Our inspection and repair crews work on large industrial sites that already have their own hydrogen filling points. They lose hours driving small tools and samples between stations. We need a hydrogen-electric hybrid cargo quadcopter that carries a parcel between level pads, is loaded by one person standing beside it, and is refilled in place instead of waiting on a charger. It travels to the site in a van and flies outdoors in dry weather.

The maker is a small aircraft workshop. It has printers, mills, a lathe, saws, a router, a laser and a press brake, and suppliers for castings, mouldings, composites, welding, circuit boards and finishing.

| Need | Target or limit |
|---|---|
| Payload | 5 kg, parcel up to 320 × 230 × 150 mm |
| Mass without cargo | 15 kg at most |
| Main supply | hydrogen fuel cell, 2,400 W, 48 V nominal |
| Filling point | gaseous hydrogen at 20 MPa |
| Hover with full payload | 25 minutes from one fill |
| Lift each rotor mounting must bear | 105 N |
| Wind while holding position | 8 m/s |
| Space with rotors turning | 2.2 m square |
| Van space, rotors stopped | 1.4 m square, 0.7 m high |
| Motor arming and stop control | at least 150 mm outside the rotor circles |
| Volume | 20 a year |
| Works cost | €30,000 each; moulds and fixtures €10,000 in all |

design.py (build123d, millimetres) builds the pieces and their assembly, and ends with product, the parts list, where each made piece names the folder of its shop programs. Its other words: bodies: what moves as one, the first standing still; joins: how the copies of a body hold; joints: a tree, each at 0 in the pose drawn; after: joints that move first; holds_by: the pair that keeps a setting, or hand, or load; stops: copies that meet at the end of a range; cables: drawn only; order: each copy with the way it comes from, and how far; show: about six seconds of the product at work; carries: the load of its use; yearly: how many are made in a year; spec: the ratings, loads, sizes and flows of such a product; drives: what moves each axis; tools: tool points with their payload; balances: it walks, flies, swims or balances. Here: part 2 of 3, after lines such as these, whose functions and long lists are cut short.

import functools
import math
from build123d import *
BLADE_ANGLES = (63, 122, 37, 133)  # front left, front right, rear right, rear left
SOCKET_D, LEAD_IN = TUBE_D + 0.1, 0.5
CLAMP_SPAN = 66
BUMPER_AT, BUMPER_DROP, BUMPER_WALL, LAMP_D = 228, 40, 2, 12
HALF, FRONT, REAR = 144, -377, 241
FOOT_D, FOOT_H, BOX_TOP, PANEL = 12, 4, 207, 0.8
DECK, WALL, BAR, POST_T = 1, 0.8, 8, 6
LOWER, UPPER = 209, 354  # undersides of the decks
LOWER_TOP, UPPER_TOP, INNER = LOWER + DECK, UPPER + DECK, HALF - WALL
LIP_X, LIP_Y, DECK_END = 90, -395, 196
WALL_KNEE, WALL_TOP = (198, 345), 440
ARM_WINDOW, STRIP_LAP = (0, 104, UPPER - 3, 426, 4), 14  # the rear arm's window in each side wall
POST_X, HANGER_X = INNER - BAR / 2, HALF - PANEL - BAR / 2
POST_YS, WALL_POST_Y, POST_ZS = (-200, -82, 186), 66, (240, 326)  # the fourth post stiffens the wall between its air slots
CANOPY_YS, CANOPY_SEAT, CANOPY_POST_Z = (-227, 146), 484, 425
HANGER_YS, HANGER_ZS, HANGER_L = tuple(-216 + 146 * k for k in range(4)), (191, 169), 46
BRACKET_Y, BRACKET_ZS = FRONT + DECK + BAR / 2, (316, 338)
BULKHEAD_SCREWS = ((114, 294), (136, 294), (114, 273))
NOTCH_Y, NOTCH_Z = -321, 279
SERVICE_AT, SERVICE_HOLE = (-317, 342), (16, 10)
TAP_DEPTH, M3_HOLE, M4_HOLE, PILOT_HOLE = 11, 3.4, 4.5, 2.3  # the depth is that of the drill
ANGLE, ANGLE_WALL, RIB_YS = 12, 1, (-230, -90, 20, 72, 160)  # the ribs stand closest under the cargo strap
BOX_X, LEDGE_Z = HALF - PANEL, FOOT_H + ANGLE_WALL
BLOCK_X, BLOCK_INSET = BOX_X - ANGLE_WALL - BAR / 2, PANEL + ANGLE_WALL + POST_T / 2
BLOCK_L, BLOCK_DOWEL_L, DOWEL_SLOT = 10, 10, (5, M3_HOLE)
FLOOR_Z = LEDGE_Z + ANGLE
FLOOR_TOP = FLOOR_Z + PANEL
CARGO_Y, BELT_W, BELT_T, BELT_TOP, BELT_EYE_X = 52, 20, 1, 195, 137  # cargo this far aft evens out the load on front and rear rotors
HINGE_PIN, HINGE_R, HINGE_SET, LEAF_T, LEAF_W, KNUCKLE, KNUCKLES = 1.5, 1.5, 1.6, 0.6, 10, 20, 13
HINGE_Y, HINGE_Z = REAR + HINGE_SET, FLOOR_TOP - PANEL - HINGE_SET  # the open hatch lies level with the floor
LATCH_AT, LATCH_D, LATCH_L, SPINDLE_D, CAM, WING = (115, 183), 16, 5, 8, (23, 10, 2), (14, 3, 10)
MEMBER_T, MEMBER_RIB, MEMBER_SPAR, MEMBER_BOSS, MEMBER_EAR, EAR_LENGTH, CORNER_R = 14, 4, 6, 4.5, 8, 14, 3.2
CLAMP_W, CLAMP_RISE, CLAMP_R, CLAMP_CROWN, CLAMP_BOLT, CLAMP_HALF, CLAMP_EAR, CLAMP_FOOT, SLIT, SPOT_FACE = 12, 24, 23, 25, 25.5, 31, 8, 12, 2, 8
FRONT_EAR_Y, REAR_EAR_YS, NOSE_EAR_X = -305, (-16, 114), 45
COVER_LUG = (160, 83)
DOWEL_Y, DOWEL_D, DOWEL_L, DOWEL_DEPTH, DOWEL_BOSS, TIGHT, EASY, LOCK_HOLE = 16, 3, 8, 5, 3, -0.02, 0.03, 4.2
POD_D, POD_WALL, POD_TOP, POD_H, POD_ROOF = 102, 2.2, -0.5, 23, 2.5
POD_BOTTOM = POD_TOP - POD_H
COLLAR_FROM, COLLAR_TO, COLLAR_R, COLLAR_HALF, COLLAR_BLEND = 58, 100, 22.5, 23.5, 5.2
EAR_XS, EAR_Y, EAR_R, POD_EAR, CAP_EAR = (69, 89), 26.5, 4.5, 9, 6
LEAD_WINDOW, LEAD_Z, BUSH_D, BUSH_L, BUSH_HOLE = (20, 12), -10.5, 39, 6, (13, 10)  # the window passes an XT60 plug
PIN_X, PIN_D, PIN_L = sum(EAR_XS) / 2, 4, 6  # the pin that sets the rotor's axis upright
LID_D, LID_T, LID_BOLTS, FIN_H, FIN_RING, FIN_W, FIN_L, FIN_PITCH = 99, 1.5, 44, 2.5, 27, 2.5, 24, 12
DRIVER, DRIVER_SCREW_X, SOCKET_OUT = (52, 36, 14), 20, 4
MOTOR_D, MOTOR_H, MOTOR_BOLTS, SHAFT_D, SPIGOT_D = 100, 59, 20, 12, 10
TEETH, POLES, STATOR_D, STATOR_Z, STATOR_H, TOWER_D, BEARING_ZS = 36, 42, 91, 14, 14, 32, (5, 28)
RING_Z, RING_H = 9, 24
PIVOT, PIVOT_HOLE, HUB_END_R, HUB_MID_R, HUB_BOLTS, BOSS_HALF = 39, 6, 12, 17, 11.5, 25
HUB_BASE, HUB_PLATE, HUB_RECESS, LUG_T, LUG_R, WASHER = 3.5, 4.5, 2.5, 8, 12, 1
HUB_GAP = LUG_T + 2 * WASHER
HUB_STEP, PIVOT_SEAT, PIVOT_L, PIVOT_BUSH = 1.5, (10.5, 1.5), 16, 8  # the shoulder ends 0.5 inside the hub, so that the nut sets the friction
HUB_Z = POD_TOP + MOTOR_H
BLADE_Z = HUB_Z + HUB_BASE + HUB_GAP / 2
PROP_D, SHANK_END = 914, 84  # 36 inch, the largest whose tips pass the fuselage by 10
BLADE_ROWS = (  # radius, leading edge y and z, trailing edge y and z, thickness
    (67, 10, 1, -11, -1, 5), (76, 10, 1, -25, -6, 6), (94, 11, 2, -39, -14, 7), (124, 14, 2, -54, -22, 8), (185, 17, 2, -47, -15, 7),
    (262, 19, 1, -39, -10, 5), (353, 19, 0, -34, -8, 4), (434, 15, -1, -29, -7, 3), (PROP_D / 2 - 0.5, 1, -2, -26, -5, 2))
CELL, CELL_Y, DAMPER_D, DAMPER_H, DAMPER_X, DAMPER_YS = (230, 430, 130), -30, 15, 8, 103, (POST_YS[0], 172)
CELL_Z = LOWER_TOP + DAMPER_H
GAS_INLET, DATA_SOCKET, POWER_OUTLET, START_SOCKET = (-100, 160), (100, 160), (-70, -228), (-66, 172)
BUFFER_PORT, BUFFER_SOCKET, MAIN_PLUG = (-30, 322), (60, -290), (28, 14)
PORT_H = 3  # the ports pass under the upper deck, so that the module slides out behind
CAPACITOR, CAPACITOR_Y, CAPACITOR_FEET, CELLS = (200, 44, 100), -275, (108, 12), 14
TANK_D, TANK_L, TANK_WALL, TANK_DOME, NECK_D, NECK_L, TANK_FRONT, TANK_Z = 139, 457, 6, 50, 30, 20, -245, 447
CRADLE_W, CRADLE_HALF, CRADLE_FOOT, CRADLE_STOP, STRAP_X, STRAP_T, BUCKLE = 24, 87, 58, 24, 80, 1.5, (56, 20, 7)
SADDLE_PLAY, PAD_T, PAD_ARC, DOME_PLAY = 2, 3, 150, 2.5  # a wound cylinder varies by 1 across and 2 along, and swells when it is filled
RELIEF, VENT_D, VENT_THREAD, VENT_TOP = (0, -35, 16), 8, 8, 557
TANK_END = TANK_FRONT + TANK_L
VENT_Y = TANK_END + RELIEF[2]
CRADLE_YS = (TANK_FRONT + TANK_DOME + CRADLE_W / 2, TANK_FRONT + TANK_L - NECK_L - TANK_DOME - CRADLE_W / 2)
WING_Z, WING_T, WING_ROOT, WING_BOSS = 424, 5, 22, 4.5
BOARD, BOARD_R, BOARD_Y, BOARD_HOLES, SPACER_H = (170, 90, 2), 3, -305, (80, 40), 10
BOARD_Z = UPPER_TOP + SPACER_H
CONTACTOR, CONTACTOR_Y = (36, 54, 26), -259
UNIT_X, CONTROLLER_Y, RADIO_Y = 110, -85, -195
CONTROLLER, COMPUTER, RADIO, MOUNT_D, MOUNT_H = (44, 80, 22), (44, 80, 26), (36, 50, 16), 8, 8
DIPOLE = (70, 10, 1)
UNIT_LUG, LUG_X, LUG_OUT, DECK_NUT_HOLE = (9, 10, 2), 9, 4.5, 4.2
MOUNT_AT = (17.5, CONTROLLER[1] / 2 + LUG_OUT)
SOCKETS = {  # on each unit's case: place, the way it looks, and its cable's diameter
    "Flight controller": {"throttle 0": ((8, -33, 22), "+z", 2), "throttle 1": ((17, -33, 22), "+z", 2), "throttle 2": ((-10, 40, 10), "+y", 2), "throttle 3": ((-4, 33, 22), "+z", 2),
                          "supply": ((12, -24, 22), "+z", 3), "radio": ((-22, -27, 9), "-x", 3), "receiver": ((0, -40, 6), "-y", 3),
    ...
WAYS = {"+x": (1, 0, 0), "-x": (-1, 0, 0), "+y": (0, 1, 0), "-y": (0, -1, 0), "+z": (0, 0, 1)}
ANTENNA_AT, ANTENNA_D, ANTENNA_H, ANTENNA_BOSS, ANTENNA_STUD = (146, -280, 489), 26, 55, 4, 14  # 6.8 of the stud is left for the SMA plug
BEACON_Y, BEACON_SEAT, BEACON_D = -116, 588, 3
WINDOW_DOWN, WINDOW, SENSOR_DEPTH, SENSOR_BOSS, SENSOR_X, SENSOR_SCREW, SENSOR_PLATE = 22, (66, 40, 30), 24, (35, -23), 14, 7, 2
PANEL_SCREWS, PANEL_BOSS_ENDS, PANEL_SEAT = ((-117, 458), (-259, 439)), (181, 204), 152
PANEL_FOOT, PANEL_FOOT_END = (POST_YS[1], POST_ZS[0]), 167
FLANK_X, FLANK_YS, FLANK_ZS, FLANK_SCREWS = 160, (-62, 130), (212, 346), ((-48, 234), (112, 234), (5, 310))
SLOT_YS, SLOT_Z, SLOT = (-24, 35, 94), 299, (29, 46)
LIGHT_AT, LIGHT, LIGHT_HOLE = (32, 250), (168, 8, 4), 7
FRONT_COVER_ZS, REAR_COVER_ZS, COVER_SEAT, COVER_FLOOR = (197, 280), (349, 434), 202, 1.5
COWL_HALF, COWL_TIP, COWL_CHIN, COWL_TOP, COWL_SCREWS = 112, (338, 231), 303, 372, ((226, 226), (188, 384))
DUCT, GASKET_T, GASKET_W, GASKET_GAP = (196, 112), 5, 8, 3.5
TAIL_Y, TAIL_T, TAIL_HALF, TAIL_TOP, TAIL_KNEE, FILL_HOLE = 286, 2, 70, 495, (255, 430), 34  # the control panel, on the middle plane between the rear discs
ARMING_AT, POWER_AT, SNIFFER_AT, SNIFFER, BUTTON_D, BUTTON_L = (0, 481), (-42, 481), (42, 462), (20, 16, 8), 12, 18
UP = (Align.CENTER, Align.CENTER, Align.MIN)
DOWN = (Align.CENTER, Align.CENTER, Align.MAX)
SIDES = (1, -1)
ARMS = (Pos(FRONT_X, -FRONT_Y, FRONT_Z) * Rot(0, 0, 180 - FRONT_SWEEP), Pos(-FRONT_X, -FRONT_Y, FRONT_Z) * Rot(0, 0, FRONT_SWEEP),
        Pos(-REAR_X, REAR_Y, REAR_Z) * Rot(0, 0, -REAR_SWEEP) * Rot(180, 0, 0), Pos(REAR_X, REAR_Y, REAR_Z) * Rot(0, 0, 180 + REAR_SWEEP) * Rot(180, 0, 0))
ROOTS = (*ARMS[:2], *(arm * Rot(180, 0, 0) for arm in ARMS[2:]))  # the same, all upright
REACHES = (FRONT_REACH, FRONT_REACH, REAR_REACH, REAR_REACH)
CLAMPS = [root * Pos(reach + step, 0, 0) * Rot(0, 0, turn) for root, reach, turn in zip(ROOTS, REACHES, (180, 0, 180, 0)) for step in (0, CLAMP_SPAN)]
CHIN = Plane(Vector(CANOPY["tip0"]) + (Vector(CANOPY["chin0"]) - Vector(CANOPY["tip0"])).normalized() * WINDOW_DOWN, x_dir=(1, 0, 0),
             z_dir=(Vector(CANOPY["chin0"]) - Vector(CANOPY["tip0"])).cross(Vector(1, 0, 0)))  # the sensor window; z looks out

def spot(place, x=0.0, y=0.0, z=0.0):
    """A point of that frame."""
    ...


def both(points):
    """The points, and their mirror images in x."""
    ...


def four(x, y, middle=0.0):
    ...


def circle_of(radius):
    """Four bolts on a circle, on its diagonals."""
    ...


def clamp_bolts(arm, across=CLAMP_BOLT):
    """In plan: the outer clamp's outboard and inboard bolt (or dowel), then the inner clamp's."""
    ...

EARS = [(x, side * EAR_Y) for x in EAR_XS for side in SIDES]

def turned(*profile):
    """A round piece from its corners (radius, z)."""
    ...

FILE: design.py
def make_motor_bell():
    """Cap with two grooves in its rim, shaft and retaining collar."""
    rim, z, shaft = MOTOR_D / 2, RING_Z + RING_H, SHAFT_D / 2 - 0.02
    with BuildPart() as bell:
        add(turned((0, 2), (7.5, 2), (7.5, BEARING_ZS[0]), (shaft, BEARING_ZS[0]), (shaft, BEARING_ZS[1] + 6), (7.5, BEARING_ZS[1] + 6), (7.5, 47), (16, 47), (rim - 2.5, z + 4), (rim - 2.5, z), (rim - 0.8, z),
                   (rim - 0.8, z + 1), (rim, z + 1), (rim, z + 2.5), (rim - 0.8, z + 2.5), (rim - 0.8, z + 3.5), (rim, z + 3.5), (rim, z + 5.5), (17, 50), (15, 52), (15, MOTOR_H),
                   (SPIGOT_D / 2 - 0.03, MOTOR_H), (SPIGOT_D / 2 - 0.03, MOTOR_H + 3), (0, MOTOR_H + 3)))
        with Locations(*((x, y, MOTOR_H) for x, y in circle_of(HUB_BOLTS))):
            Cylinder(1.5, 7, align=DOWN, mode=Mode.SUBTRACT)
    return bell.part


HUB_TAPER = math.asin((HUB_MID_R - HUB_END_R) / PIVOT)
BOSS_CORNER = (HUB_MID_R - BOSS_HALF * math.sin(HUB_TAPER)) / math.cos(HUB_TAPER)
FOLD = math.degrees(math.atan2(BOSS_CORNER, BOSS_HALF - PIVOT) - math.asin(LUG_R / math.hypot(BOSS_CORNER, BOSS_HALF - PIVOT)))  # where the shank meets the boss


def hub_outline(end_r=HUB_END_R, mid_r=HUB_MID_R, half=PIVOT):
    lean = math.asin((mid_r - end_r) / half)
    middle, end = (mid_r * math.sin(lean), mid_r * math.cos(lean)), (half + end_r * math.sin(lean), end_r * math.cos(lean))
    with BuildSketch() as outline:
        with BuildLine():
            ThreePointArc((-middle[0], middle[1]), (0, mid_r), middle)
            Line(middle, end)
            ThreePointArc(end, (half + end_r, 0), (end[0], -end[1]))
            Line((end[0], -end[1]), (middle[0], -middle[1]))
            ThreePointArc((middle[0], -middle[1]), (0, -mid_r), (-middle[0], -middle[1]))
            Line((-middle[0], -middle[1]), (-end[0], -end[1]))
            ThreePointArc((-end[0], -end[1]), (-half - end_r, 0), (-end[0], end[1]))
            Line((-end[0], end[1]), (-middle[0], middle[1]))
        make_face()
    return outline.sketch


HUB_LIGHTENING, HUB_RECESS_SHAPE = (18, 10), (9, 14, 22)  # place and diameter; end radius, middle radius, half length


def make_hub_base():
    with BuildPart() as hub:
        extrude(hub_outline(), amount=HUB_BASE + HUB_GAP, dir=(0, 0, 1))
        with Locations(*both([(BOSS_HALF + 20, 0, HUB_BASE)])):
            Box(40, 40, HUB_GAP, align=UP, mode=Mode.SUBTRACT)
        for points, diameter in (([(0, 0)], SPIGOT_D), (both([(HUB_LIGHTENING[0], 0)]), HUB_LIGHTENING[1]), (circle_of(HUB_BOLTS), M3_HOLE), (both([(PIVOT, 0)]), PIVOT_HOLE)):
            with Locations(*points):
                Cylinder(diameter / 2, HUB_BASE + HUB_GAP, align=UP, mode=Mode.SUBTRACT)
        chamfer(hub.edges().group_by(Axis.Z)[0].sort_by_distance((0, 0, 0))[0], LEAD_IN)
    return hub.part


def make_hub_plate():
    with BuildPart() as plate:
        extrude(hub_outline(), amount=HUB_PLATE - HUB_STEP, dir=(0, 0, 1))
        extrude(hub_outline(HUB_END_R - HUB_STEP, HUB_MID_R - HUB_STEP), amount=HUB_PLATE, dir=(0, 0, 1))
        with Locations(*both([(PIVOT, 0, HUB_PLATE)])):
            Cylinder(PIVOT_SEAT[0] / 2, PIVOT_SEAT[1], align=DOWN, mode=Mode.SUBTRACT)
        with BuildSketch(Plane.XY.offset(HUB_PLATE)):
            add(hub_outline(*HUB_RECESS_SHAPE))
        extrude(amount=-HUB_RECESS, dir=(0, 0, 1), mode=Mode.SUBTRACT)
        for points, diameter in ((circle_of(HUB_BOLTS), M3_HOLE), (both([(PIVOT, 0)]), PIVOT_HOLE)):
            with Locations(*points):
                Cylinder(diameter / 2, HUB_PLATE, align=UP, mode=Mode.SUBTRACT)
    return plate.part


def aerofoil(radius, lead_y, lead_z, trail_y, trail_z, thick):
    lead, chord = Vector(radius - PIVOT, lead_y, lead_z), Vector(0, trail_y - lead_y, trail_z - lead_z)
    up = Vector(0, chord.Z, -chord.Y).normalized() * thick
    shape = ((1, 0.06), (0.7, 0.46), (0.35, 0.68), (0.1, 0.46), (0, 0), (0.1, -0.28), (0.35, -0.3), (0.7, -0.14), (1, -0.06))
    points = [lead + chord * along + up * high for along, high in shape]
    return Face(Wire([Edge.make_spline(points, parameters=[0, 0.14, 0.3, 0.42, 0.5, 0.58, 0.7, 0.86, 1]), Edge.make_line(points[-1], points[0])]))


def make_anticlockwise_blade():
    """Its origin is the pivot; the leading edge looks toward +y."""
    with BuildPart() as blade:
        loft([aerofoil(*row) for row in BLADE_ROWS], ruled=True)
        with BuildSketch():
            Circle(LUG_R)
            Polygon((0, LUG_R), (0, -LUG_R), (26, -LUG_R), (SHANK_END - PIVOT, -4), (SHANK_END - PIVOT, LUG_R), align=None)
            Circle(PIVOT_BUSH / 2, mode=Mode.SUBTRACT)
        extrude(amount=LUG_T / 2, both=True)
    return blade.part


def make_clockwise_blade():
    with BuildPart() as blade:
        mirror(make_anticlockwise_blade(), about=Plane.XZ)
    return blade.part


# Frame

def holes(*groups):
    """A sketch of round holes from pairs of a diameter and its places."""
    with BuildSketch() as sketch:
        for diameter, points in groups:
            with Locations(*points):
                Circle(diameter / 2)
    return sketch.sketch


def windows(*rows):
    """A sketch of windows (x0, x1, y0, y1, corner radius)."""
    with BuildSketch() as sketch:
        for x0, x1, y0, y1, radius in rows:
            with Locations(((x0 + x1) / 2, (y0 + y1) / 2)):
                RectangleRounded(abs(x1 - x0), abs(y1 - y0), radius)
    return sketch.sketch


def plate(corners, thickness, *cuts, radius=2.0):
    """A routed plate; its inside corners keep that radius."""
    turn = [(b[0] - a[0]) * (c[1] - b[1]) - (b[1] - a[1]) * (c[0] - b[0]) for a, b, c in zip(corners[-1:] + corners, corners, corners[1:] + corners[:1])]
    inside = [Vector(p) for p, t in zip(corners, turn) if t < 0]
    with BuildPart() as piece:
        with BuildSketch() as outline:
            Polygon(*corners, align=None)
            if inside:
                fillet([v for v in outline.vertices() if any((v.center() - p).length < 0.01 for p in inside)], radius)
            for cut in cuts:
                add(cut, mode=Mode.SUBTRACT)
        extrude(amount=thickness)
    return piece.part


def symmetric(half):
    """An anticlockwise outline from its corners at +x."""
    return list(half) + [(-x, y) for x, y in half[::-1]]


def on_deck(arm):
    return both([p for p in clamp_bolts(arm) if p[0] < INNER])


POSTS = both([(POST_X, y) for y in POST_YS])
WALL_POSTS, WALL_POST_SCREWS = both([(POST_X, WALL_POST_Y)]), [(WALL_POST_Y, z) for z in POST_ZS]
HANGERS = both([(HANGER_X, y) for y in HANGER_YS])
BLOCKS = both([(BLOCK_X, FRONT + BLOCK_INSET)]) + both([(BLOCK_X, REAR - BLOCK_INSET)])
CELL_FEET = both([(DAMPER_X, y) for y in DAMPER_YS])
CELL_TAPS = [(x, y - CELL_Y) for x, y in CELL_FEET]
CAPACITOR_SCREWS = four(*CAPACITOR_FEET, CAPACITOR_Y)
CANOPY_POSTS = both([(POST_X, y) for y in CANOPY_YS])
BRACKETS = both([(POST_X, BRACKET_Y)])
CRADLE_FEET = both([(CRADLE_FOOT, y) for y in CRADLE_YS])
WING_SCREWS = [(y, WING_Z) for y in CRADLE_YS]
SPACERS = four(*BOARD_HOLES, BOARD_Y)
MOUNTS = [(UNIT_X + x, y) for x, y in four(*MOUNT_AT, CONTROLLER_Y)]
UNITS = {"Computer": (-UNIT_X, CONTROLLER_Y), "Radio": (-UNIT_X, RADIO_Y), "Satellite receiver": (UNIT_X, RADIO_Y), "Contactor": (UNIT_X, CONTACTOR_Y)}
UNIT_SIZES = {"Computer": COMPUTER, "Radio": RADIO, "Satellite receiver": RADIO, "Contactor": CONTACTOR}
UNIT_LUGS = {name: [(-side * LUG_X, side * (size[1] / 2 + LUG_OUT)) for side in SIDES] for name, size in UNIT_SIZES.items()}
UNIT_SCREWS = [(x + u, y + v) for name, (x, y) in UNITS.items() for u, v in UNIT_LUGS[name]]
MEMBER_ZS = (LOWER_TOP + MEMBER_T / 2, UPPER_TOP + MEMBER_T / 2)
WALL_SCREWS = [*((y, z) for y in POST_YS for z in POST_ZS), *((y, CANOPY_POST_Z) for y in CANOPY_YS), *((BRACKET_Y, z) for z in BRACKET_ZS)]
EAR_SCREWS = [(FRONT_EAR_Y, MEMBER_ZS[0]), *((y, MEMBER_ZS[1]) for y in REAR_EAR_YS)]
FRONT_SCREWS = both([*BULKHEAD_SCREWS, (NOSE_EAR_X, MEMBER_ZS[0])])


def make_lower_deck():
    """It covers the tops of the container's four uprights, and the walls stand on it."""
    outline = symmetric([(LIP_X, LIP_Y), (LIP_X + 10, FRONT), (HALF, FRONT), (HALF, REAR)])
    lightening = windows((-92, 92, -304, -256, 14), (-84, 84, -244, -186, 16), (-114, 114, -172, -20, 24), (-114, 114, -6, 134, 24), (-84, 84, 148, 222, 16), (-78, 78, -354, -322, 10))
    with BuildSketch() as slots:  # the container's dowels are held across the aircraft and free along it
        with Locations(*BLOCKS):
            SlotOverall(*DOWEL_SLOT, rotation=90)
    return plate(outline, DECK, lightening, slots.sketch, holes((M3_HOLE, POSTS + WALL_POSTS + HANGERS + CAPACITOR_SCREWS), (M4_HOLE, CELL_FEET + on_deck(0))))


def make_upper_deck():
    """Windows for lightness, cables and the fuel cell's ports."""
    cuts = windows((-84, 84, -164, -4, 16), *((side * 14, side * 78, 148, 184, 12) for side in SIDES), (-70, 70, -362, -254, 16), (-78, 78, 50, 112, 14), (-78, 78, 12, 34, 10), (-42, 80, -242, -206, 12),
                   (94, 130, -352, -302, 8), (-130, -94, -352, -240, 8),
                   (POWER_OUTLET[0] - 17, POWER_OUTLET[0] + 17, POWER_OUTLET[1] - 9, POWER_OUTLET[1] + 9, 4), *((x - 12, x + 12, y - 12, y + 12, 8) for x, y in (GAS_INLET, DATA_SOCKET)))
    screws = holes((M3_HOLE, POSTS + WALL_POSTS + CANOPY_POSTS + BRACKETS + CRADLE_FEET + SPACERS + MOUNTS), (DECK_NUT_HOLE, UNIT_SCREWS), (M4_HOLE, on_deck(3)))
    return plate(symmetric([(INNER, FRONT + DECK), (INNER, DECK_END)]), DECK, cuts, screws)


def side_wall(*cuts):
    """Drawn with the aircraft's y along x, and its z along y."""
    outline = [(NOTCH_Y, LOWER_TOP), (REAR, LOWER_TOP), WALL_KNEE, (WALL_KNEE[0], WALL_TOP), (-85, WALL_TOP), (-104, 466), (-130, 466), (-150, 448), (-300, 448), (-335, WALL_TOP), (FRONT, 376), (FRONT, NOTCH_Z), (NOTCH_Y, NOTCH_Z)]
    inlets = windows((-186, -96, 232, 344, 12), ARM_WINDOW,  # behind the scoop, below the deck that carries the electrics, and behind the root cover
                     *((y - SLOT[0] / 2, y + SLOT[0] / 2, SLOT_Z - SLOT[1] / 2, SLOT_Z + SLOT[1] / 2, 3) for y in SLOT_YS))
    return plate(outline, WALL, inlets, holes((M3_HOLE, [*WALL_SCREWS, *WALL_POST_SCREWS, *PANEL_SCREWS, *FLANK_SCREWS, *COWL_SCREWS, *WING_SCREWS]), (M4_HOLE, EAR_SCREWS), (LIGHT_HOLE, [LIGHT_AT])), *cuts)


def make_left_wall():
    return side_wall()


def make_right_wall():
    with BuildSketch() as port:
        with Locations(SERVICE_AT):
            SlotOverall(*SERVICE_HOLE)
    return side_wall(port.sketch)


def make_wall_strip():
    """Bonded inside each side wall, it doubles the narrow edge over the rear arm's window."""
    return plate(oblong(ARM_WINDOW[0] - STRIP_LAP, ARM_WINDOW[1] + STRIP_LAP, ARM_WINDOW[3], WALL_TOP), WALL)


def make_bulkhead():
    outline = symmetric([(108, LOWER_TOP), (108, 228), (121, 228), (121, NOTCH_Z + 3), (INNER, NOTCH_Z + 3), (INNER, 376)])
    return plate(outline, DECK, windows((-88, 88, 272, 356, 14)), holes((M3_HOLE, FRONT_SCREWS)))


def make_corner_bracket():
    """Joins bulkhead, side wall and upper deck."""
    (x, high), _, (_, low) = BULKHEAD_SCREWS
    outline = [(x - 4, low - 5), (x + 4, low - 5), (x + 4, high - 5), (INNER, high - 5), (INNER, UPPER), (INNER - BAR, UPPER), (INNER - BAR, high + 5), (x - 4, high + 5)]
    with BuildPart() as bracket:
        add(plate(outline, BAR, holes((3, BULKHEAD_SCREWS)), radius=CORNER_R))
        with Locations(*((POST_X, z, BAR / 2) for z in BRACKET_ZS)):
            Cylinder(1.5, BAR, rotation=(0, 90, 0), mode=Mode.SUBTRACT)
        with Locations((POST_X, UPPER, BAR / 2)):
            Cylinder(1.5, TAP_DEPTH, rotation=(90, 0, 0), align=UP, mode=Mode.SUBTRACT)
    return bracket.part


def post(length, cross_holes, ends=(0, 1)):
    """Flat bar, tapped M3 in its ends and across."""
    with BuildPart() as bar:
        Box(BAR, POST_T, length, align=UP)
        for end in ends:
            with Locations((0, 0, end * length)):
                Cylinder(1.5, 2 * TAP_DEPTH, mode=Mode.SUBTRACT)
        with Locations(*((0, 0, z) for z in cross_holes)):
            Cylinder(1.5, BAR, rotation=(0, 90, 0), mode=Mode.SUBTRACT)
    return bar.part


POST_SIZES = {"deck": (UPPER - LOWER_TOP, [z - LOWER_TOP for z in POST_ZS], (0, 1)), "canopy": (CANOPY_SEAT - UPPER_TOP, [CANOPY_POST_Z - UPPER_TOP], (0, 1)),
              "hanger": (HANGER_L, [z - LOWER + HANGER_L for z in HANGER_ZS], (1,))}
TIE_X, TIE_Y, TIE_Z = spot(CLAMPS[1], z=CLAMP_CROWN)
TIE_HALF = round(TIE_X + 6)


def make_deck_post():
    return post(*POST_SIZES["deck"])


def make_canopy_post():
    return post(*POST_SIZES["canopy"])


def make_hanger():
    return post(*POST_SIZES["hanger"])


def make_root_strut():
    """Over the inner front clamps: it stiffens the cross member, which can bear the arms' bending alone."""
    with BuildPart() as strut:
        Box(2 * TIE_HALF, BAR, BAR, align=UP)
        with Locations(*both([(TIE_X, 0)])):
            Cylinder(M4_HOLE / 2, BAR, align=UP, mode=Mode.SUBTRACT)
    return strut.part


def truss(bolts, dowels, ribs, lugs, spars=()):
    """A cross member in plan, from its half at +x: bosses, ribs and wider spars between points, and lugs (x0, x1, y0, y1)."""
    with BuildSketch() as plan:
        for a, b in (*ribs, *spars):
            for p, q in zip(both([a]), both([b])):
                SlotCenterPoint(((p[0] + q[0]) / 2, (p[1] + q[1]) / 2), q, MEMBER_SPAR if (a, b) in spars else MEMBER_RIB)
        with Locations(*both(bolts)):
            Circle(MEMBER_BOSS)
        with Locations(*both(dowels)):
            Circle(DOWEL_BOSS)
        for x0, x1, y0, y1 in lugs:
            with Locations(*both([((x0 + x1) / 2, (y0 + y1) / 2)])):
                Rectangle(x1 - x0, y1 - y0)
    with BuildPart() as member:
        with BuildSketch():
            add(rounded_inside(plan.sketch))
            add(holes((M4_HOLE, both(bolts))), mode=Mode.SUBTRACT)
        extrude(amount=MEMBER_T, dir=(0, 0, 1))
        with Locations(*((x, y, MEMBER_T) for x, y in both(dowels))):
            Cylinder((DOWEL_D + TIGHT) / 2, DOWEL_DEPTH, align=DOWN, mode=Mode.SUBTRACT)
    return member.part


def rounded_inside(sketch):
    """The outline and each window with the cutter's radius in their corners."""
    face = sketch.face()
    outer = face.outer_wire().offset_2d(CORNER_R).offset_2d(-CORNER_R)
    return Face(outer, [w.offset_2d(-CORNER_R).offset_2d(CORNER_R) for w in face.inner_wires()])


def wall_ear(y):
    return (INNER - EAR_LENGTH, INNER, y - MEMBER_EAR / 2, y + MEMBER_EAR / 2)


def edge_taps(front):
    """Tapped holes in a cross member's edges: mouth, direction, thread."""
    z = MEMBER_T / 2
    if front:
        return [*(((s * INNER, FRONT_EAR_Y, z), (-s, 0, 0), 4) for s in SIDES), *(((s * NOSE_EAR_X, FRONT + DECK, z), (0, 1, 0), 3) for s in SIDES)]
    return [((s * x, y, z), (-s, 0, 0), 4) for s in SIDES for x, y in (*((INNER, y) for y in REAR_EAR_YS), COVER_LUG)]


def cross_member(front, *plan):
    with BuildPart() as member:
        add(truss(*plan))
        for mouth, direction, thread in edge_taps(front):
            with Locations(Plane(mouth, z_dir=direction)):
                Cylinder(thread / 2, TAP_DEPTH, align=UP, mode=Mode.SUBTRACT)
    return member.part


def make_front_cross_member():
    a, b, c, d = clamp_bolts(0)
    ribs, spars = [(a, b), (c, d), (c, (INNER - EAR_LENGTH + 3, FRONT_EAR_Y))], [(a, c), (b, d), (c, (0, c[1])), (d, (0, d[1]))]
    return cross_member(True, [a, b, c, d], clamp_bolts(0, DOWEL_Y), ribs, [wall_ear(FRONT_EAR_Y), (NOSE_EAR_X - 3.5, NOSE_EAR_X + 3.5, FRONT + DECK, d[1])], spars)


def make_rear_cross_member():
    a, b, c, d = clamp_bolts(3)
    ribs = [(a, b), (a, c), (b, d), (c, d), *((p, (0, p[1])) for p in (b, c, d)), (c, (c[0] + 2, REAR_EAR_YS[0])), (b, (b[0], REAR_EAR_YS[1]))]
    lug = (COVER_LUG[0] - EAR_LENGTH - 3, COVER_LUG[0], COVER_LUG[1] - MEMBER_EAR / 2, COVER_LUG[1] + MEMBER_EAR / 2)
    return cross_member(False, [a, b, c, d], clamp_bolts(3, DOWEL_Y), ribs, [*map(wall_ear, REAR_EAR_YS), lug])


# Cargo container: panels bonded to aluminium angles. The floor lies on ribs that stand on the sills; on the ground the lower deck stands on the four uprights, over the feet

def oblong(x0, x1, y0, y1):
    return [(x0, y0), (x1, y0), (x1, y1), (x0, y1)]


def make_container_side():
    return plate(oblong(FRONT, REAR, FOOT_H, BOX_TOP), PANEL, holes((M3_HOLE, [(y, z) for y in HANGER_YS for z in HANGER_ZS])))


def make_container_front():
    return plate(oblong(PANEL - HALF, HALF - PANEL, FOOT_H, BOX_TOP), PANEL)


def make_container_floor():
    """Flat from end to end, with a notch on each side for the cargo strap."""
    notch_x, notch = BOX_X - ANGLE - 1, (CARGO_Y - BELT_W / 2 - 2, CARGO_Y + BELT_W / 2 + 2)
    return plate(symmetric([(BOX_X, FRONT + PANEL), (BOX_X, notch[0]), (notch_x, notch[0]), (notch_x, notch[1]), (BOX_X, notch[1]), (BOX_X, REAR - PANEL)]), PANEL, radius=1.6)


def make_cargo_hatch():
    """The rear panel folds down for loading."""
    return plate(oblong(0.5 - BOX_X, BOX_X - 0.5, FLOOR_Z + 0.3, BOX_TOP), PANEL, holes((LATCH_D + 0.2, both([LATCH_AT]))))


def make_dowel_block():
    """Bonded into the top of each upright. Its dowel stands in the lower deck, so that front panel and hatch brace the container sideways."""
    with BuildPart() as block:
        Box(BAR, POST_T, BLOCK_L, align=DOWN)
        CounterSinkHole((DOWEL_D + TIGHT) / 2, DOWEL_D / 2 + LEAD_IN, DOWEL_DEPTH, 90)
    return block.part


def hinge_leaf(moving):
    """One half of the hatch's piano hinge, whose pin lies on the x axis; lips on the moving half stop it at 90 degrees."""
    up, length = 1 if moving else -1, KNUCKLE * KNUCKLES
    with BuildPart() as leaf:
        for k in range(int(moving), KNUCKLES, 2):
            with BuildSketch(Plane.YZ.offset(k * KNUCKLE - length / 2 + 0.1)):
                Circle(HINGE_R)
                with Locations((LEAF_T / 2 - HINGE_SET, up * LEAF_W / 4)):
                    Rectangle(LEAF_T, LEAF_W / 2)
                if moving:
                    with Locations((LEAF_W / 4, 1.5 * LEAF_T - HINGE_SET)):
                        Rectangle(LEAF_W / 2, LEAF_T)
                    Circle(HINGE_PIN / 2 + 0.05, mode=Mode.SUBTRACT)
            extrude(amount=KNUCKLE - 0.2)
        with Locations((0, LEAF_T / 2 - HINGE_SET, up * (LEAF_W / 2 + 1))):
            Box(length, LEAF_T, LEAF_W - 2)
        if not moving:
            Cylinder(HINGE_PIN / 2, length, rotation=(0, 90, 0))
    return leaf.part


def make_latch_body():
    """Its flange lies inside the hatch, with a rim that stops the cam shut and open."""
    with BuildPart() as body:
        Cylinder(LATCH_D / 2, LATCH_L, align=UP)
        Cylinder(LATCH_D / 2 + 2, ANGLE_WALL + CAM[2], align=DOWN)
        with Locations((-CAM[1] / 2, CAM[1] / 2, -ANGLE_WALL)):
            Box(LATCH_D, LATCH_D, CAM[2], align=(Align.MIN, Align.MAX, Align.MAX), mode=Mode.SUBTRACT)
        Cylinder(SPINDLE_D / 2 + 0.05, 4 * LATCH_L, mode=Mode.SUBTRACT)
    return body.part


def make_latch_key():
    """Cam, spindle and the wing that turns it and pulls the hatch open."""
    with BuildPart() as key:
        with BuildSketch(Plane.XY.offset(-ANGLE_WALL)):
            with Locations(((CAM[0] - CAM[1] / 2) / 2, 0)):
                SlotOverall(CAM[0] + CAM[1] / 2, CAM[1])
        extrude(amount=-CAM[2])
        add(turned((0, -ANGLE_WALL), (SPINDLE_D / 2, -ANGLE_WALL), (SPINDLE_D / 2, LATCH_L), (WING[0] / 2 + 0.5, LATCH_L), (WING[0] / 2 + 0.5, LATCH_L + 1.5), (0, LATCH_L + 1.5)))
        with Locations((0, 0, LATCH_L + 1.5)):
            Box(*WING, align=UP)
        fillet(key.edges().group_by(Axis.Z)[-1].filter_by(Axis.Y), 3)
    return key.part


def make_cargo_strap():
    """Drawn slack, stowed along the sides and under the deck; its buckle draws it down onto the parcel."""
    outside = BOX_X - ANGLE_WALL - 0.2
    with BuildPart() as strap:
        with BuildSketch(Plane.XZ):
            for inset, mode in ((0, Mode.ADD), (BELT_T, Mode.SUBTRACT)):
                x, low, high = outside - inset, LEDGE_Z + inset, BELT_TOP - inset
                Polygon(*symmetric([(x, low), (x, high - 12), (x - 12, high)]), align=None, mode=mode)
            with Locations((0, LEDGE_Z)):
                Rectangle(2 * (BELT_EYE_X - 5), 4 * BELT_T, mode=Mode.SUBTRACT)
        extrude(amount=BELT_W / 2, both=True)
        with Locations((0, 0, BELT_TOP)):
            Box(36, BELT_W + 6, 8)
        with Locations(*both([(BELT_EYE_X, 0, LEDGE_Z)])):
            Cylinder(M3_HOLE / 2, 4 * BELT_T, mode=Mode.SUBTRACT)
    return strap.part


ANGLE_LENGTHS = {"corner": LOWER - FLOOR_TOP, "sill": REAR - FRONT - PANEL, "rib": 2 * (BOX_X - ANGLE_WALL)}
SILL_HOLES = [(BOX_X - BELT_EYE_X, 0, z) for z in (CARGO_Y - FRONT - PANEL, REAR - CARGO_Y)]  # one for each side of the aircraft


def angle(length):
    """Its corner lies on the z axis, its legs along +x and +y."""
    with BuildPart() as bar:
        with BuildSketch():
            Polygon((0, 0), (ANGLE, 0), (ANGLE, ANGLE_WALL), (ANGLE_WALL, ANGLE_WALL), (ANGLE_WALL, ANGLE), (0, ANGLE), align=None)
        extrude(amount=length)
    return bar.part


def make_corner_angle():
    return angle(ANGLE_LENGTHS["corner"])


def make_hatch_angle():
    """The hatch shuts against it, and a latch's cam turns behind it."""
    return angle(ANGLE_LENGTHS["corner"])


def make_sill_angle():
    with BuildPart() as bar:
        add(angle(ANGLE_LENGTHS["sill"]))
        with Locations(*SILL_HOLES):
            Cylinder(M3_HOLE / 2, 4 * ANGLE_WALL, rotation=(90, 0, 0), mode=Mode.SUBTRACT)
    return bar.part


def make_floor_rib():
    return angle(ANGLE_LENGTHS["rib"])


# Power plant

def make_cradle():
    """An I-section saddle with a stop under the dome, and two wings that hang it between the walls; its origin lies on the cylinder's axis, which runs along y."""
    radius, base = TANK_D / 2 + SADDLE_PLAY, UPPER_TOP - TANK_Z
    with BuildSketch() as outline:
        Polygon((-CRADLE_FOOT - 8, base), (CRADLE_FOOT + 8, base), (CRADLE_HALF, -20), (CRADLE_HALF, 0), (-CRADLE_HALF, 0), (-CRADLE_HALF, -20), align=None)
        Circle(radius, mode=Mode.SUBTRACT)
    with BuildPart() as cradle:
        with BuildSketch(Plane.XZ):
            add(outline.sketch)
        extrude(amount=CRADLE_W / 2, both=True)
        for side in SIDES:
            with BuildSketch(Plane.XZ.offset(side * 1.2)):
                add(outline.sketch)
                offset(amount=-2.4, kind=Kind.INTERSECTION)
            extrude(amount=side * CRADLE_W, dir=(0, -1, 0), mode=Mode.SUBTRACT)
        with BuildSketch(Plane.YZ):
            with Locations((0, base)):
                Rectangle(CRADLE_W / 2 + CRADLE_STOP, 40, align=(Align.MAX, Align.MIN))
            with Locations((-CRADLE_W / 2, 0)):
                Ellipse(TANK_DOME + DOME_PLAY, TANK_D / 2 + DOME_PLAY, mode=Mode.SUBTRACT)
                Rectangle(CRADLE_W, TANK_D + 2 * DOME_PLAY, align=(Align.MIN, Align.CENTER), mode=Mode.SUBTRACT)
        extrude(amount=4, both=True)
        with BuildSketch(Plane.XZ):
            with Locations((0, WING_Z - TANK_Z)):
                for side in SIDES:
                    root, tip = side * (STRAP_X - 4), side * (INNER - 1)
                    Polygon(*[(root, -WING_ROOT / 2), (tip, 1 - WING_BOSS), (tip, WING_BOSS - 1), (root, WING_ROOT / 2)][::side], align=None)
        extrude(amount=WING_T / 2, both=True)
        with Locations(*both([(INNER - 6, 0, WING_Z - TANK_Z)])):
            Cylinder(WING_BOSS, 12, rotation=(0, 90, 0))
            Cylinder(PILOT_HOLE / 2, 12, rotation=(0, 90, 0), mode=Mode.SUBTRACT)
        with Locations(*both([(STRAP_X, 0, 0)])):
            Cylinder(5.5, 14, align=DOWN)
            Cylinder(2.5, 6, align=DOWN, mode=Mode.SUBTRACT)
            Cylinder(2.1, 11, align=DOWN, mode=Mode.SUBTRACT)
        with Locations(*both([(CRADLE_FOOT, 0, base)])):
            Cylinder(4.5, 14, align=UP)
            Cylinder(PILOT_HOLE / 2, 11, align=UP, mode=Mode.SUBTRACT)
    return cradle.part


def make_saddle_pad():
    """A strip of sponge in the saddle, which the cylinder squeezes by a third."""
    radius = TANK_D / 2 + SADDLE_PLAY
    with BuildPart() as pad:
        with BuildSketch(Plane.XY):
            with Locations((radius - PAD_T / 2, 0)):
                Rectangle(PAD_T, CRADLE_W - 4)
        revolve(axis=Axis.Y, revolution_arc=PAD_ARC)
    return pad.part


def make_tank_strap():
    """Its eyes stay screwed to the cradle; the buckle on top opens it, and shuts past centre."""
    with BuildPart() as strap:
        with BuildSketch(Plane.XZ):
            Circle(TANK_D / 2 + STRAP_T)
            Rectangle(2 * CRADLE_HALF, 2 * STRAP_T)
        extrude(amount=CRADLE_W / 2, both=True)
        with BuildSketch(Plane.XZ):
            length, top = BUCKLE[0] / 2, TANK_D / 2 + BUCKLE[2]
            Polygon((-length, top - 14), (length - 10, top - 14), (length - 10, top - 2), (length, top - 2), (length, top), (-length + 6, top), align=None)
        extrude(amount=BUCKLE[1] / 2, both=True)
        Cylinder(TANK_D / 2, CRADLE_W, rotation=(90, 0, 0), mode=Mode.SUBTRACT)
        split(bisect_by=Plane.XY)
        with Locations(*both([(STRAP_X, 0, 0)])):
            Cylinder(M4_HOLE / 2, 6 * STRAP_T, mode=Mode.SUBTRACT)
    return strap.part

def make_hydrogen_cylinder():
    """Its axis is z, from the closed end; the neck has an M18 x 1.5 thread."""
    body = TANK_L - NECK_L
    with BuildPart() as tank:
        for wall, mode in ((0, Mode.ADD), (TANK_WALL, Mode.SUBTRACT)):
            radius = TANK_D / 2 - wall
            with BuildSketch(Plane.XZ):
                with BuildLine():
                    EllipticalCenterArc((0, TANK_DOME), radius, TANK_DOME - wall, start_angle=-90, arc_size=90)
                    Line((radius, TANK_DOME), (radius, body - TANK_DOME))
                    EllipticalCenterArc((0, body - TANK_DOME), radius, TANK_DOME - wall, start_angle=0, arc_size=90)
                    Line((0, body - wall), (0, wall))
                make_face()
            revolve(axis=Axis.Z, mode=mode)
        with Locations((0, 0, TANK_L)):
            Cylinder(NECK_D / 2, NECK_L + 4, align=DOWN)
            Cylinder(9, NECK_L + 2 * TANK_WALL, align=DOWN, mode=Mode.SUBTRACT)
    return tank.part


REGULATOR_OUTLET, REGULATOR_PLUG = (-32, 0, 26), (46, 0, 16)


def make_regulator():
    """Valve, relief device, transducer and regulator in one body on the cylinder's neck; its fill coupling looks out through the control panel."""
    with BuildPart() as body:
        add(turned((0, -16), (9, -16), (9, 0), (19, 0), (19, 32), (15, 36), (6, 36), (6, 42), (5, 42), (5, 44), (6, 44), (6, 50), (5, 51), (0, 51)))
        for (x, _, z), radius in ((REGULATOR_OUTLET, 5), (REGULATOR_PLUG, 11)):
            with Locations((x / 2, 0, z)):
                Cylinder(radius, abs(x), rotation=(0, 90, 0))
        with Locations(Plane(RELIEF, z_dir=(0, 1, 0))):
            Cylinder(8, 30, align=UP)
            Cylinder(VENT_D / 2, VENT_THREAD + 2, align=UP, mode=Mode.SUBTRACT)
    return body.part


def make_vent_pipe():
    """It leads the relief device's gas out through the roof, above the rotors and away from the air inlets."""
    with BuildPart() as pipe:
        add(nut(VENT_D, 10, 4))
        add(ring(VENT_D - 2, VENT_D, -VENT_THREAD, VENT_TOP - TANK_Z + RELIEF[1]))
    return pipe.part


def make_fuel_cell():
    """Two open-cathode stacks between end plates draw air in at the sides; two fans blow it out behind. The origin is the middle of its underside."""
    width, length, height = CELL
    with BuildPart() as module:
        Box(*CELL, align=UP)
        chamfer(module.edges().filter_by(Axis.Y), 4)
        with BuildSketch(Plane.XY.offset(16)):  # air channels between the cells
            with Locations(*both([(width / 2, 5)])), GridLocations(1, 10, 1, 30):
                Rectangle(24, 4)
        extrude(amount=height - 32, mode=Mode.SUBTRACT)
        with Locations((0, 15, 10)):  # plenum between the stacks
            Box(70, length - 110, height - 20, align=UP, mode=Mode.SUBTRACT)
        with BuildSketch(Plane.XZ.offset(-length / 2)):
            with Locations(*both([(48, height / 2)])):
                Circle(45)
                Circle(17, mode=Mode.SUBTRACT)
                with PolarLocations(31, 7):
                    Rectangle(34, 6, rotation=25, mode=Mode.SUBTRACT)
        extrude(amount=45, dir=(0, -1, 0), mode=Mode.SUBTRACT)
        for (x, y), radius in ((GAS_INLET, 6), (DATA_SOCKET, 7), (START_SOCKET, 4)):
            with Locations((x, y - CELL_Y, height)):
                Cylinder(radius, PORT_H, align=UP)
        with Locations((POWER_OUTLET[0], POWER_OUTLET[1] - CELL_Y, height)):
            Box(*MAIN_PLUG, PORT_H, align=UP)
        with Locations((BUFFER_PORT[0], -length / 2, BUFFER_PORT[1] - CELL_Z)):
            Box(MAIN_PLUG[1], 6, MAIN_PLUG[0])
        with Locations(*CELL_TAPS):
            Cylinder(2, 9, align=UP, mode=Mode.SUBTRACT)
    return module.part


def make_capacitor_module():
    """Fourteen flat cells between tray and balancing board."""
    length, width, height = CAPACITOR
    with BuildPart() as module:
        Box(2 * CAPACITOR_FEET[0] + 10, width, 7, align=UP)
        with Locations((0, 0, 7)), GridLocations(length / 2, width / (CELLS / 2), 2, CELLS // 2):
            Box(length / 2 - 3, width / (CELLS / 2) - 1, height - 19, align=UP)
        with Locations((0, 0, height - 12)):
            Box(length, width, 8, align=UP)
        with Locations((BUFFER_SOCKET[0], BUFFER_SOCKET[1] - CAPACITOR_Y, height - 4)):  # its socket looks sideways, which leaves room for both plugs and the bend between them
            Box(12, MAIN_PLUG[1], BUFFER_PORT[1] + MAIN_PLUG[0] / 2 - LOWER_TOP - height + 4, align=(Align.MIN, Align.CENTER, Align.MIN))
        with Locations(*four(*CAPACITOR_FEET)):
            Cylinder(1.5, 7, align=UP, mode=Mode.SUBTRACT)
    return module.part


def damper(diameter, height, thread, stud):
    """A rubber bobbin with a thread in its foot and a stud on top."""
    waist = diameter / 2 - 1
    return turned((thread / 2, 0), (diameter / 2, 0), (diameter / 2, 1.5), (waist, height / 2), (diameter / 2, height - 1.5), (diameter / 2, height), (thread / 2, height),
                  (thread / 2, height + stud), (0, height + stud), (0, height - 2), (thread / 2, height - 2))


# Electrics

def make_power_board():
    with BuildPart() as board:
        with BuildSketch():
            RectangleRounded(*BOARD[:2], BOARD_R)
            add(holes((3.2, four(*BOARD_HOLES))), mode=Mode.SUBTRACT)
        extrude(amount=BOARD[2])
    return board.part


def make_board_spacer():
    with BuildPart() as spacer:
        with BuildSketch():
            RegularPolygon(2.75, 6, major_radius=False)
            Circle(1.5, mode=Mode.SUBTRACT)
        extrude(amount=SPACER_H)
    return spacer.part


def unit(size, sockets, lugs, fins=0):
    """A bought case with keyed sockets, and lugs that are fastened from above."""
    with BuildPart() as case:
        Box(*size, align=UP)
        fillet(case.edges().filter_by(Axis.Z), 3)
        chamfer(case.edges().group_by(Axis.Z)[-1], 1)
        if fins:
            with Locations((0, 0, size[2])), GridLocations(size[0] / (fins + 1), 1, fins, 1):
                Box(2.5, size[1] - 20, 8, mode=Mode.SUBTRACT)
        for place, looks, d in sockets.values():
            with BuildSketch(Plane(place, z_dir=WAYS[looks])):
                Rectangle(d + 3, d + 3)
                Rectangle(d + 1, d + 1, mode=Mode.SUBTRACT)
                Rectangle(1, d + 3, align=(Align.CENTER, Align.MIN), mode=Mode.SUBTRACT)
            extrude(amount=3)
        for lug in lugs:
            with Locations(lug):
                Box(*UNIT_LUG, align=UP)
                Cylinder(M3_HOLE / 2, UNIT_LUG[2], align=UP, mode=Mode.SUBTRACT)
    return case.part


def deck_unit(name, fins=0):
    return unit(UNIT_SIZES[name], SOCKETS[name], UNIT_LUGS[name], fins)


SENSOR_TAPS, SENSOR_SOCKET = [(0, side * SENSOR_SCREW) for side in SIDES], (0, 11, 8)


def sensor(lenses):
    with BuildPart() as head:
        add(unit((24, 22, SENSOR_DEPTH - 8), {"link": (SENSOR_SOCKET, "+y", 3)}, []))
        with Locations(*SENSOR_TAPS):
            Cylinder(1.5, 7, align=UP, mode=Mode.SUBTRACT)
        with Locations(*((x, 0, SENSOR_DEPTH - 8) for x in lenses)):
            Cylinder(8 / len(lenses) + 0.5, 4, align=UP)
    return head.part


SENSOR_SCREWS = four(SENSOR_X, SENSOR_SCREW)


def make_sensor_plate():
    x, y = SENSOR_BOSS
    return plate(symmetric([(x + 5, y - 5), (x + 5, y + 5), (2 * SENSOR_X, 12)]), SENSOR_PLATE, holes((M3_HOLE, SENSOR_SCREWS + both([SENSOR_BOSS]))))


def make_duct_gasket():
    with BuildPart() as gasket:
        with BuildSketch():
            Rectangle(DUCT[0] + 2 * GASKET_W, DUCT[1] + 2 * GASKET_W)
            Rectangle(*DUCT, mode=Mode.SUBTRACT)
        extrude(amount=GASKET_T)
    return gasket.part


def make_antenna():
    r = ANTENNA_D / 2
    return turned((0, -ANTENNA_STUD), (3, -ANTENNA_STUD), (3, 0), (r, 0), (r, 9), (r - 1, 9), (r - 1, 10), (r, 10), (r, ANTENNA_H - 1), (r - 1, ANTENNA_H), (0, ANTENNA_H))


def make_radio_antenna():
    """A flat dipole inside each fin, outside the metal of the frame."""
    with BuildPart() as dipole:
        Box(*DIPOLE, align=UP)
        Cylinder(2, DIPOLE[2] + 2, align=UP)
    return dipole.part


def make_lamp():
    """Its origin lies under its flange."""
    r = LAMP_D / 2
    return turned((0, -BUMPER_WALL - 2), (r - 3, -BUMPER_WALL - 1.5), (r, -BUMPER_WALL), (r, 0), (r + 0.8, 0), (r + 0.8, 1), (r - 1, 1), (r - 1, 8), (0, 8))


def make_light_strip():
    with BuildPart() as strip:
        Box(*LIGHT, align=UP)
        fillet(strip.edges().group_by(Axis.Z)[-1].filter_by(Axis.X), 2)
    return strip.part


# Standard parts

def with_socket(body, top, key, depth):
    with BuildPart() as screw:
        add(body)
        with BuildSketch(Plane.XY.offset(top)):
            RegularPolygon(key / 2, 6, major_radius=False)
        extrude(amount=-depth, mode=Mode.SUBTRACT)
    return screw.part


def cap_screw(d, length):
    """ISO 4762."""
    head, key = {3: (2.75, 2.5), 4: (3.5, 3)}[d]
    return with_socket(turned((0, -length), (d / 2, -length), (d / 2, 0), (head, 0), (head, d - 0.3), (head - 0.3, d), (0, d)), d, key, d / 2)


def button_screw(d, length):
    """ISO 7380."""
    head, high, key = 0.95 * d, 0.55 * d, {3: 2, 4: 2.5, 5: 3}[d]
    return with_socket(turned((0, -length), (d / 2, -length), (d / 2, 0), (head, 0), (head, 0.15 * high), (0.85 * head, 0.55 * high), (0.45 * head, high), (0, high)), high, key, 0.6 * high)


def tapping_screw():
    return turned((0, -9.5), (0.3, -9.5), (1.45, -7.2), (1.45, 0), (2.75, 0), (2.75, 1.4), (1.8, 2.4), (0, 2.4))


def shoulder_screw():
    """ISO 7379, 6 x 16 with M5."""
    r, end = PIVOT_HOLE / 2 - 0.01, -PIVOT_L - 9.5
    return with_socket(turned((0, end), (2.5, end), (2.5, -PIVOT_L), (r - 0.3, -PIVOT_L), (r, 0.3 - PIVOT_L), (r, 0), (5, 0), (5, 4), (4.5, 4.5), (0, 4.5)), 4.5, 3, 2.5)


def dowel(d, length):
    """ISO 2338."""
    r, edge = d / 2, d / 10
    return turned((0, 0), (r - edge, 0), (r, edge), (r, length - edge), (r - edge, length), (0, length))


def led():
    with BuildPart() as diode:
        Box(3, 0.5, 4, align=DOWN)
        Cylinder(1.9, 1, align=UP)
        Cylinder(BEACON_D / 2, 5.16, align=UP)
        fillet(diode.edges().group_by(Axis.Z)[-1], BEACON_D / 2 - 0.1)
    return diode.part


def nut(d, flats, height, collar=0.0):
    with BuildPart() as piece:
        with BuildSketch():
            RegularPolygon(flats / 2, 6, major_radius=False)
        extrude(amount=height)
        if collar:
            Cylinder(0.47 * flats, height + collar, align=UP)
        Cylinder(d / 2, height + collar, align=UP, mode=Mode.SUBTRACT)
    return piece.part


def flange_nut():
    """DIN 6926 M5."""
    with BuildPart() as piece:
        add(nut(5, 8, 4.5, 2.3))
        add(ring(5, 11.8, 0, 1))
    return piece.part


def ring(bore, outside, low, high):
    return turned((bore / 2, low), (outside / 2, low), (outside / 2, high), (bore / 2, high))


def clinch_nut():
    return turned((1.5, -0.9), (2.1, -0.9), (2.1, 0), (3.15, 0), (3.15, 1.5), (1.5, 1.5))


def fill_cap():
    """Its origin lies under the flange, on the outside of the control panel."""
    r = FILL_HOLE / 2
    return turned((0, 0), (r - 1.5, 0), (r - 1.5, -TAIL_T - 1), (r + 0.8, -TAIL_T - 1), (r + 0.8, -TAIL_T), (r + 0.15, -TAIL_T), (r + 0.15, 0), (r + 2, 0), (r + 2, 1.2), (3, 1.2), (3, 7), (4.5, 8), (4.5, 9), (0, 9))


def service_plug():
    length, width = SERVICE_HOLE
    with BuildPart() as plug:
        for grow, low, high in ((4, 0, 1.5), (0.3, -WALL, 0), (1.6, -WALL - 1, -WALL)):
            with BuildSketch(Plane.XY.offset(low)):
                SlotOverall(length + grow, width + grow)
            extrude(amount=high - low)
    return plug.part


def grommet():
    r = LIGHT_HOLE / 2
    return turned((1.1, -1), (r + 0.8, -1), (r + 0.8, 0), (r + 0.15, 0), (r + 0.15, WALL), (r + 0.8, WALL), (r + 0.8, WALL + 1), (1.1, WALL + 1))


def rubber_foot():
    return turned((0, -FOOT_H), (FOOT_D / 2 - 0.95, -FOOT_H), (FOOT_D / 2, 0), (0, 0))


def push_button():
    r = BUTTON_D / 2
    return turned((0, -BUTTON_L), (r, -BUTTON_L), (r, 0), (r + 3, 0), (r + 3, 1), (r + 1, 2), (r, 2), (r, 1), (r - 1, 1), (r - 1, 2.5), (0, 2.5))


# Where every copy stands

def facing(out, points):
    """Places whose z looks that way: a screw's head, a nut's crown."""
    return [Plane(p, z_dir=out).location for p in points]


def at_height(z, points, up=True):
    return facing((0, 0, 1 if up else -1), [(x, y, z) for x, y in points])


def on_sides(x, points, out=1):
    """At (y, z) on both sides, looking outward, or inward with out = -1."""
    return [place for side in SIDES for place in facing((side * out, 0, 0), [(side * x, y, z) for y, z in points])]


def in_each(frames, points, z, up=True):
    return [frame * place for frame in frames for place in at_height(z, points, up)]


def lengthwise(x, y=0.0, z=0.0):
    return Plane((x, y, z), x_dir=(0, 1, 0), z_dir=(1, 0, 0)).location


def crosswise(y, x=0.0, z=0.0, hand=1):
    return Plane((x, y, z), x_dir=(hand, 0, 0), z_dir=(0, -hand, 0)).location


def rib_at(y):
    return Plane((ANGLE_LENGTHS["rib"] / 2, y, FLOOR_Z), x_dir=(0, 1, 0), z_dir=(-1, 0, 0)).location


HERE, ORIGIN = [Location()], [(0, 0)]
ROTORS = [Pos(spot(arm)) * Rot(0, 0, turn) * Rot(180 * (k > 1), 0, 0) for k, (arm, turn) in enumerate(zip(ARMS, BLADE_ANGLES))]
BLADES = [[Pos(spot(arm, z=BLADE_Z)) * Rot(0, 0, turn + half) * Pos(PIVOT, 0, 0) for half in (0, 180)] for arm, turn in zip(ARMS, BLADE_ANGLES)]
PIVOTS, LID_Z = both([(PIVOT, 0)]), POD_BOTTOM + LID_T
STRAP_ENDS = both([(STRAP_X, y) for y in CRADLE_YS])
SENSORS = CHIN.location * Pos(0, 0, -SENSOR_DEPTH)
LATCHES = [Plane((side * LATCH_AT[0], REAR - PANEL, LATCH_AT[1]), x_dir=(side, 0, 0), z_dir=(0, 1, 0)).location for side in SIDES]
BELT_EYES, FOOT_INSET = both([(BELT_EYE_X, CARGO_Y)]), PANEL + ANGLE / 2
LAMPS = [arm * Pos(BUMPER_AT, 0, BUMPER_WALL - BUMPER_DROP) for arm in ARMS[:2]]
BUTTONS = [(x, TAIL_Y, z) for x, z in (ARMING_AT, POWER_AT)]
AT = {
    "Container floor": [Pos(0, 0, FLOOR_Z)],
    "Container side": [lengthwise(BOX_X), lengthwise(-HALF)],
    "Container front": [crosswise(FRONT + PANEL)],
    "Cargo hatch": [crosswise(REAR)],
    "Sill angle": [crosswise(FRONT + PANEL, BOX_X, FOOT_H, -1), crosswise(REAR, -BOX_X, FOOT_H)],
    "Floor rib": [*(rib_at(y) for y in (FRONT + PANEL, *RIB_YS)), Rot(0, 0, 180) * rib_at(-REAR)],
    "Corner angle": [Pos(BOX_X, FRONT + PANEL, FLOOR_TOP) * Rot(0, 0, 90), Pos(-BOX_X, FRONT + PANEL, FLOOR_TOP)],
    "Hatch angle": [Pos(BOX_X, REAR - PANEL, FLOOR_TOP) * Rot(0, 0, 180), Pos(-BOX_X, REAR - PANEL, LOWER) * Rot(180, 0, 0)],
    "Dowel block": at_height(LOWER, BLOCKS),
    "Container dowel": at_height(LOWER - DOWEL_DEPTH, BLOCKS),
    **dict.fromkeys(("Sill leaf", "Hatch leaf"), [Pos(0, HINGE_Y, HINGE_Z)]),
    **dict.fromkeys(("Latch body", "Latch key"), LATCHES),
    "Latch nut": in_each(LATCHES, ORIGIN, PANEL),
    "Cargo strap": [Pos(0, CARGO_Y, 0)],
    "Eye screw": at_height(FOOT_H, BELT_EYES, False),
    "Eye nut": at_height(LEDGE_Z + BELT_T, BELT_EYES),
    "Foot": at_height(FOOT_H, both([(HALF - FOOT_INSET, FRONT + FOOT_INSET), (HALF - FOOT_INSET, REAR - ANGLE / 2)])),
    "Hanger": [Pos(x, y, LOWER - HANGER_L) for x, y in HANGERS],
    "Hanger screw": at_height(LOWER_TOP, HANGERS),
    "Container screw": on_sides(HALF, [(y, z) for y in HANGER_YS for z in HANGER_ZS]),
    "Lower deck": [Pos(0, 0, LOWER)],
    "Upper deck": [Pos(0, 0, UPPER)],
    "Deck post": [Pos(x, y, LOWER_TOP) for x, y in POSTS + WALL_POSTS],
    "Stiffener screw": on_sides(HALF, WALL_POST_SCREWS) + at_height(LOWER, WALL_POSTS, False) + at_height(UPPER_TOP, WALL_POSTS),
    "Lower deck screw": at_height(LOWER, POSTS + CAPACITOR_SCREWS, False),
    "Post screw": at_height(UPPER_TOP, POSTS + BRACKETS),
    "Canopy post": [Pos(x, y, UPPER_TOP) for x, y in CANOPY_POSTS],
    "Upper deck screw": at_height(UPPER, CANOPY_POSTS, False),
    "Corner bracket": [crosswise(FRONT + DECK + BAR), crosswise(FRONT + DECK, hand=-1)],
    "Bulkhead": [crosswise(FRONT + DECK)],
    "Bulkhead screw": facing((0, -1, 0), [(x, FRONT, z) for x, z in FRONT_SCREWS]),
    "Left wall": [lengthwise(INNER)],
    "Right wall": [lengthwise(-HALF)],
    "Wall strip": [lengthwise(INNER - WALL), lengthwise(-INNER)],
    "Wall screw": on_sides(HALF, [hole for hole in WALL_SCREWS if hole != PANEL_FOOT]),
    "Cross member screw": on_sides(HALF, EAR_SCREWS),
    "Front cross member": [Pos(0, 0, LOWER_TOP)],
    "Rear cross member": [Pos(0, 0, UPPER_TOP)],
    "Root clamp": CLAMPS,
    "Clamp dowel": in_each(CLAMPS, [(0, side * DOWEL_Y) for side in SIDES], -CLAMP_RISE - DOWEL_L / 2),
    "Clamp bolt": [place for arm, z in ((0, LOWER), (3, UPPER)) for p in both(clamp_bolts(arm)) for place in at_height(z + DECK * (abs(p[0]) > INNER), [p], False)],
    "Pinch screw": in_each(CLAMPS, [(0, CLAMP_BOLT)], CLAMP_EAR),
    "Locking screw": [clamp * Pos(0, 0, CLAMP_CROWN + cover) for clamp, cover in zip(CLAMPS[::2], (COVER_FLOOR, COVER_FLOOR, 0, 0))],
    "Stop screw": in_each(CLAMPS[5::2], ORIGIN, CLAMP_CROWN),
    "Root strut": [Pos(0, TIE_Y, TIE_Z)],
    "Strut screw": at_height(TIE_Z + BAR, both([(TIE_X, TIE_Y)])),
    "Front tube": ROOTS[:2],
    "Rear tube": ROOTS[2:],
    "Arm bumper": [arm * Pos(BUMPER_AT, 0, 0) for arm in ARMS[:2]],
    "Port lamp": LAMPS[:1],
    "Starboard lamp": LAMPS[1:],
    "Motor pod": ARMS,
    "Lead bush": [arm * lengthwise(x) for arm, reach in zip(ARMS, REACHES) for x in (COLLAR_FROM, reach + CLAMP_SPAN - BUSH_L - 4)],
    "Pod pin": in_each(ARMS, [(PIN_X, 0)], -COLLAR_R),
    "Collar cap": ARMS,
    "Collar screw": in_each(ARMS, EARS, POD_TOP - POD_EAR, False),
    "Pod lid": [arm * Pos(0, 0, LID_Z) * Rot(180, 0, 0) for arm in ARMS],
    "Lid screw": in_each(ARMS, circle_of(LID_BOLTS), POD_BOTTOM, False),
    **dict.fromkeys(("Motor controller", "Controller lens"), [arm * Pos(0, 0, LID_Z) for arm in ARMS]),
    "Controller screw": in_each(ARMS, both([(DRIVER_SCREW_X, 0)]), POD_BOTTOM, False),
    "Motor screw": in_each(ARMS, circle_of(MOTOR_BOLTS), POD_TOP - POD_ROOF, False),
    **{name: [arm * Pos(0, 0, POD_TOP) for arm in ARMS] for name in ("Motor base", "Motor stator", "Motor winding")},
    "Motor bearing": [arm * Pos(0, 0, POD_TOP + z) for arm in ARMS for z in BEARING_ZS],
    **{name: [rotor * Pos(0, 0, POD_TOP) for rotor in ROTORS] for name in ("Motor bell", "Magnet ring")},
    "Hub base": [rotor * Pos(0, 0, HUB_Z) for rotor in ROTORS],
    "Hub plate": [rotor * Pos(0, 0, HUB_Z + HUB_BASE + HUB_GAP) for rotor in ROTORS],
    "Hub screw": in_each(ROTORS, circle_of(HUB_BOLTS), HUB_Z + HUB_BASE + HUB_GAP + HUB_PLATE - HUB_RECESS),
    "Pivot bolt": in_each(ROTORS, PIVOTS, HUB_Z + HUB_BASE + HUB_GAP + HUB_PLATE - PIVOT_SEAT[1]),
    "Pivot nut": in_each(ROTORS, PIVOTS, HUB_Z, False),
    "Blade washer": [place for rotor in ROTORS for z in (0, HUB_GAP - WASHER) for place in in_each([rotor], PIVOTS, HUB_Z + HUB_BASE + z)],
    "Clockwise blade": BLADES[0] + BLADES[2],
    "Anticlockwise blade": BLADES[1] + BLADES[3],
    "Blade bush": [blade for pair in BLADES for blade in pair],
    "Fuel cell": [Pos(0, CELL_Y, CELL_Z)],
    "Cell damper": at_height(LOWER_TOP, CELL_FEET),
    "Damper screw": at_height(LOWER, CELL_FEET, False),
    "Capacitor module": [Pos(0, CAPACITOR_Y, LOWER_TOP)],
    "Cradle": [Pos(0, y, TANK_Z) * Rot(0, 0, turn) for y, turn in zip(CRADLE_YS, (0, 180))],
    "Cradle insert": at_height(TANK_Z, STRAP_ENDS),
    "Cradle screw": at_height(UPPER, CRADLE_FEET, False),
    "Wing screw": on_sides(HALF, WING_SCREWS),
    "Hydrogen cylinder": [crosswise(TANK_FRONT, z=TANK_Z, hand=-1)],
    "Regulator": [Pos(0, TANK_END, TANK_Z) * Rot(-90, 0, 0)],
    "Vent pipe": [Pos(0, VENT_Y, TANK_Z - RELIEF[1])],
    "Saddle pad": [Pos(0, y, TANK_Z) * Rot(0, (180 - PAD_ARC) / 2, 0) for y in CRADLE_YS],
    "Tank strap": [Pos(0, y, TANK_Z) for y in CRADLE_YS],
    "Strap screw": at_height(TANK_Z + STRAP_T, STRAP_ENDS),
    "Board spacer": at_height(UPPER_TOP, SPACERS),
    "Spacer screw": at_height(UPPER, SPACERS + MOUNTS, False),
    "Power board": [Pos(0, BOARD_Y, BOARD_Z)],
    "Board screw": at_height(BOARD_Z + BOARD[2], SPACERS),
    "Controller damper": at_height(UPPER_TOP, MOUNTS),
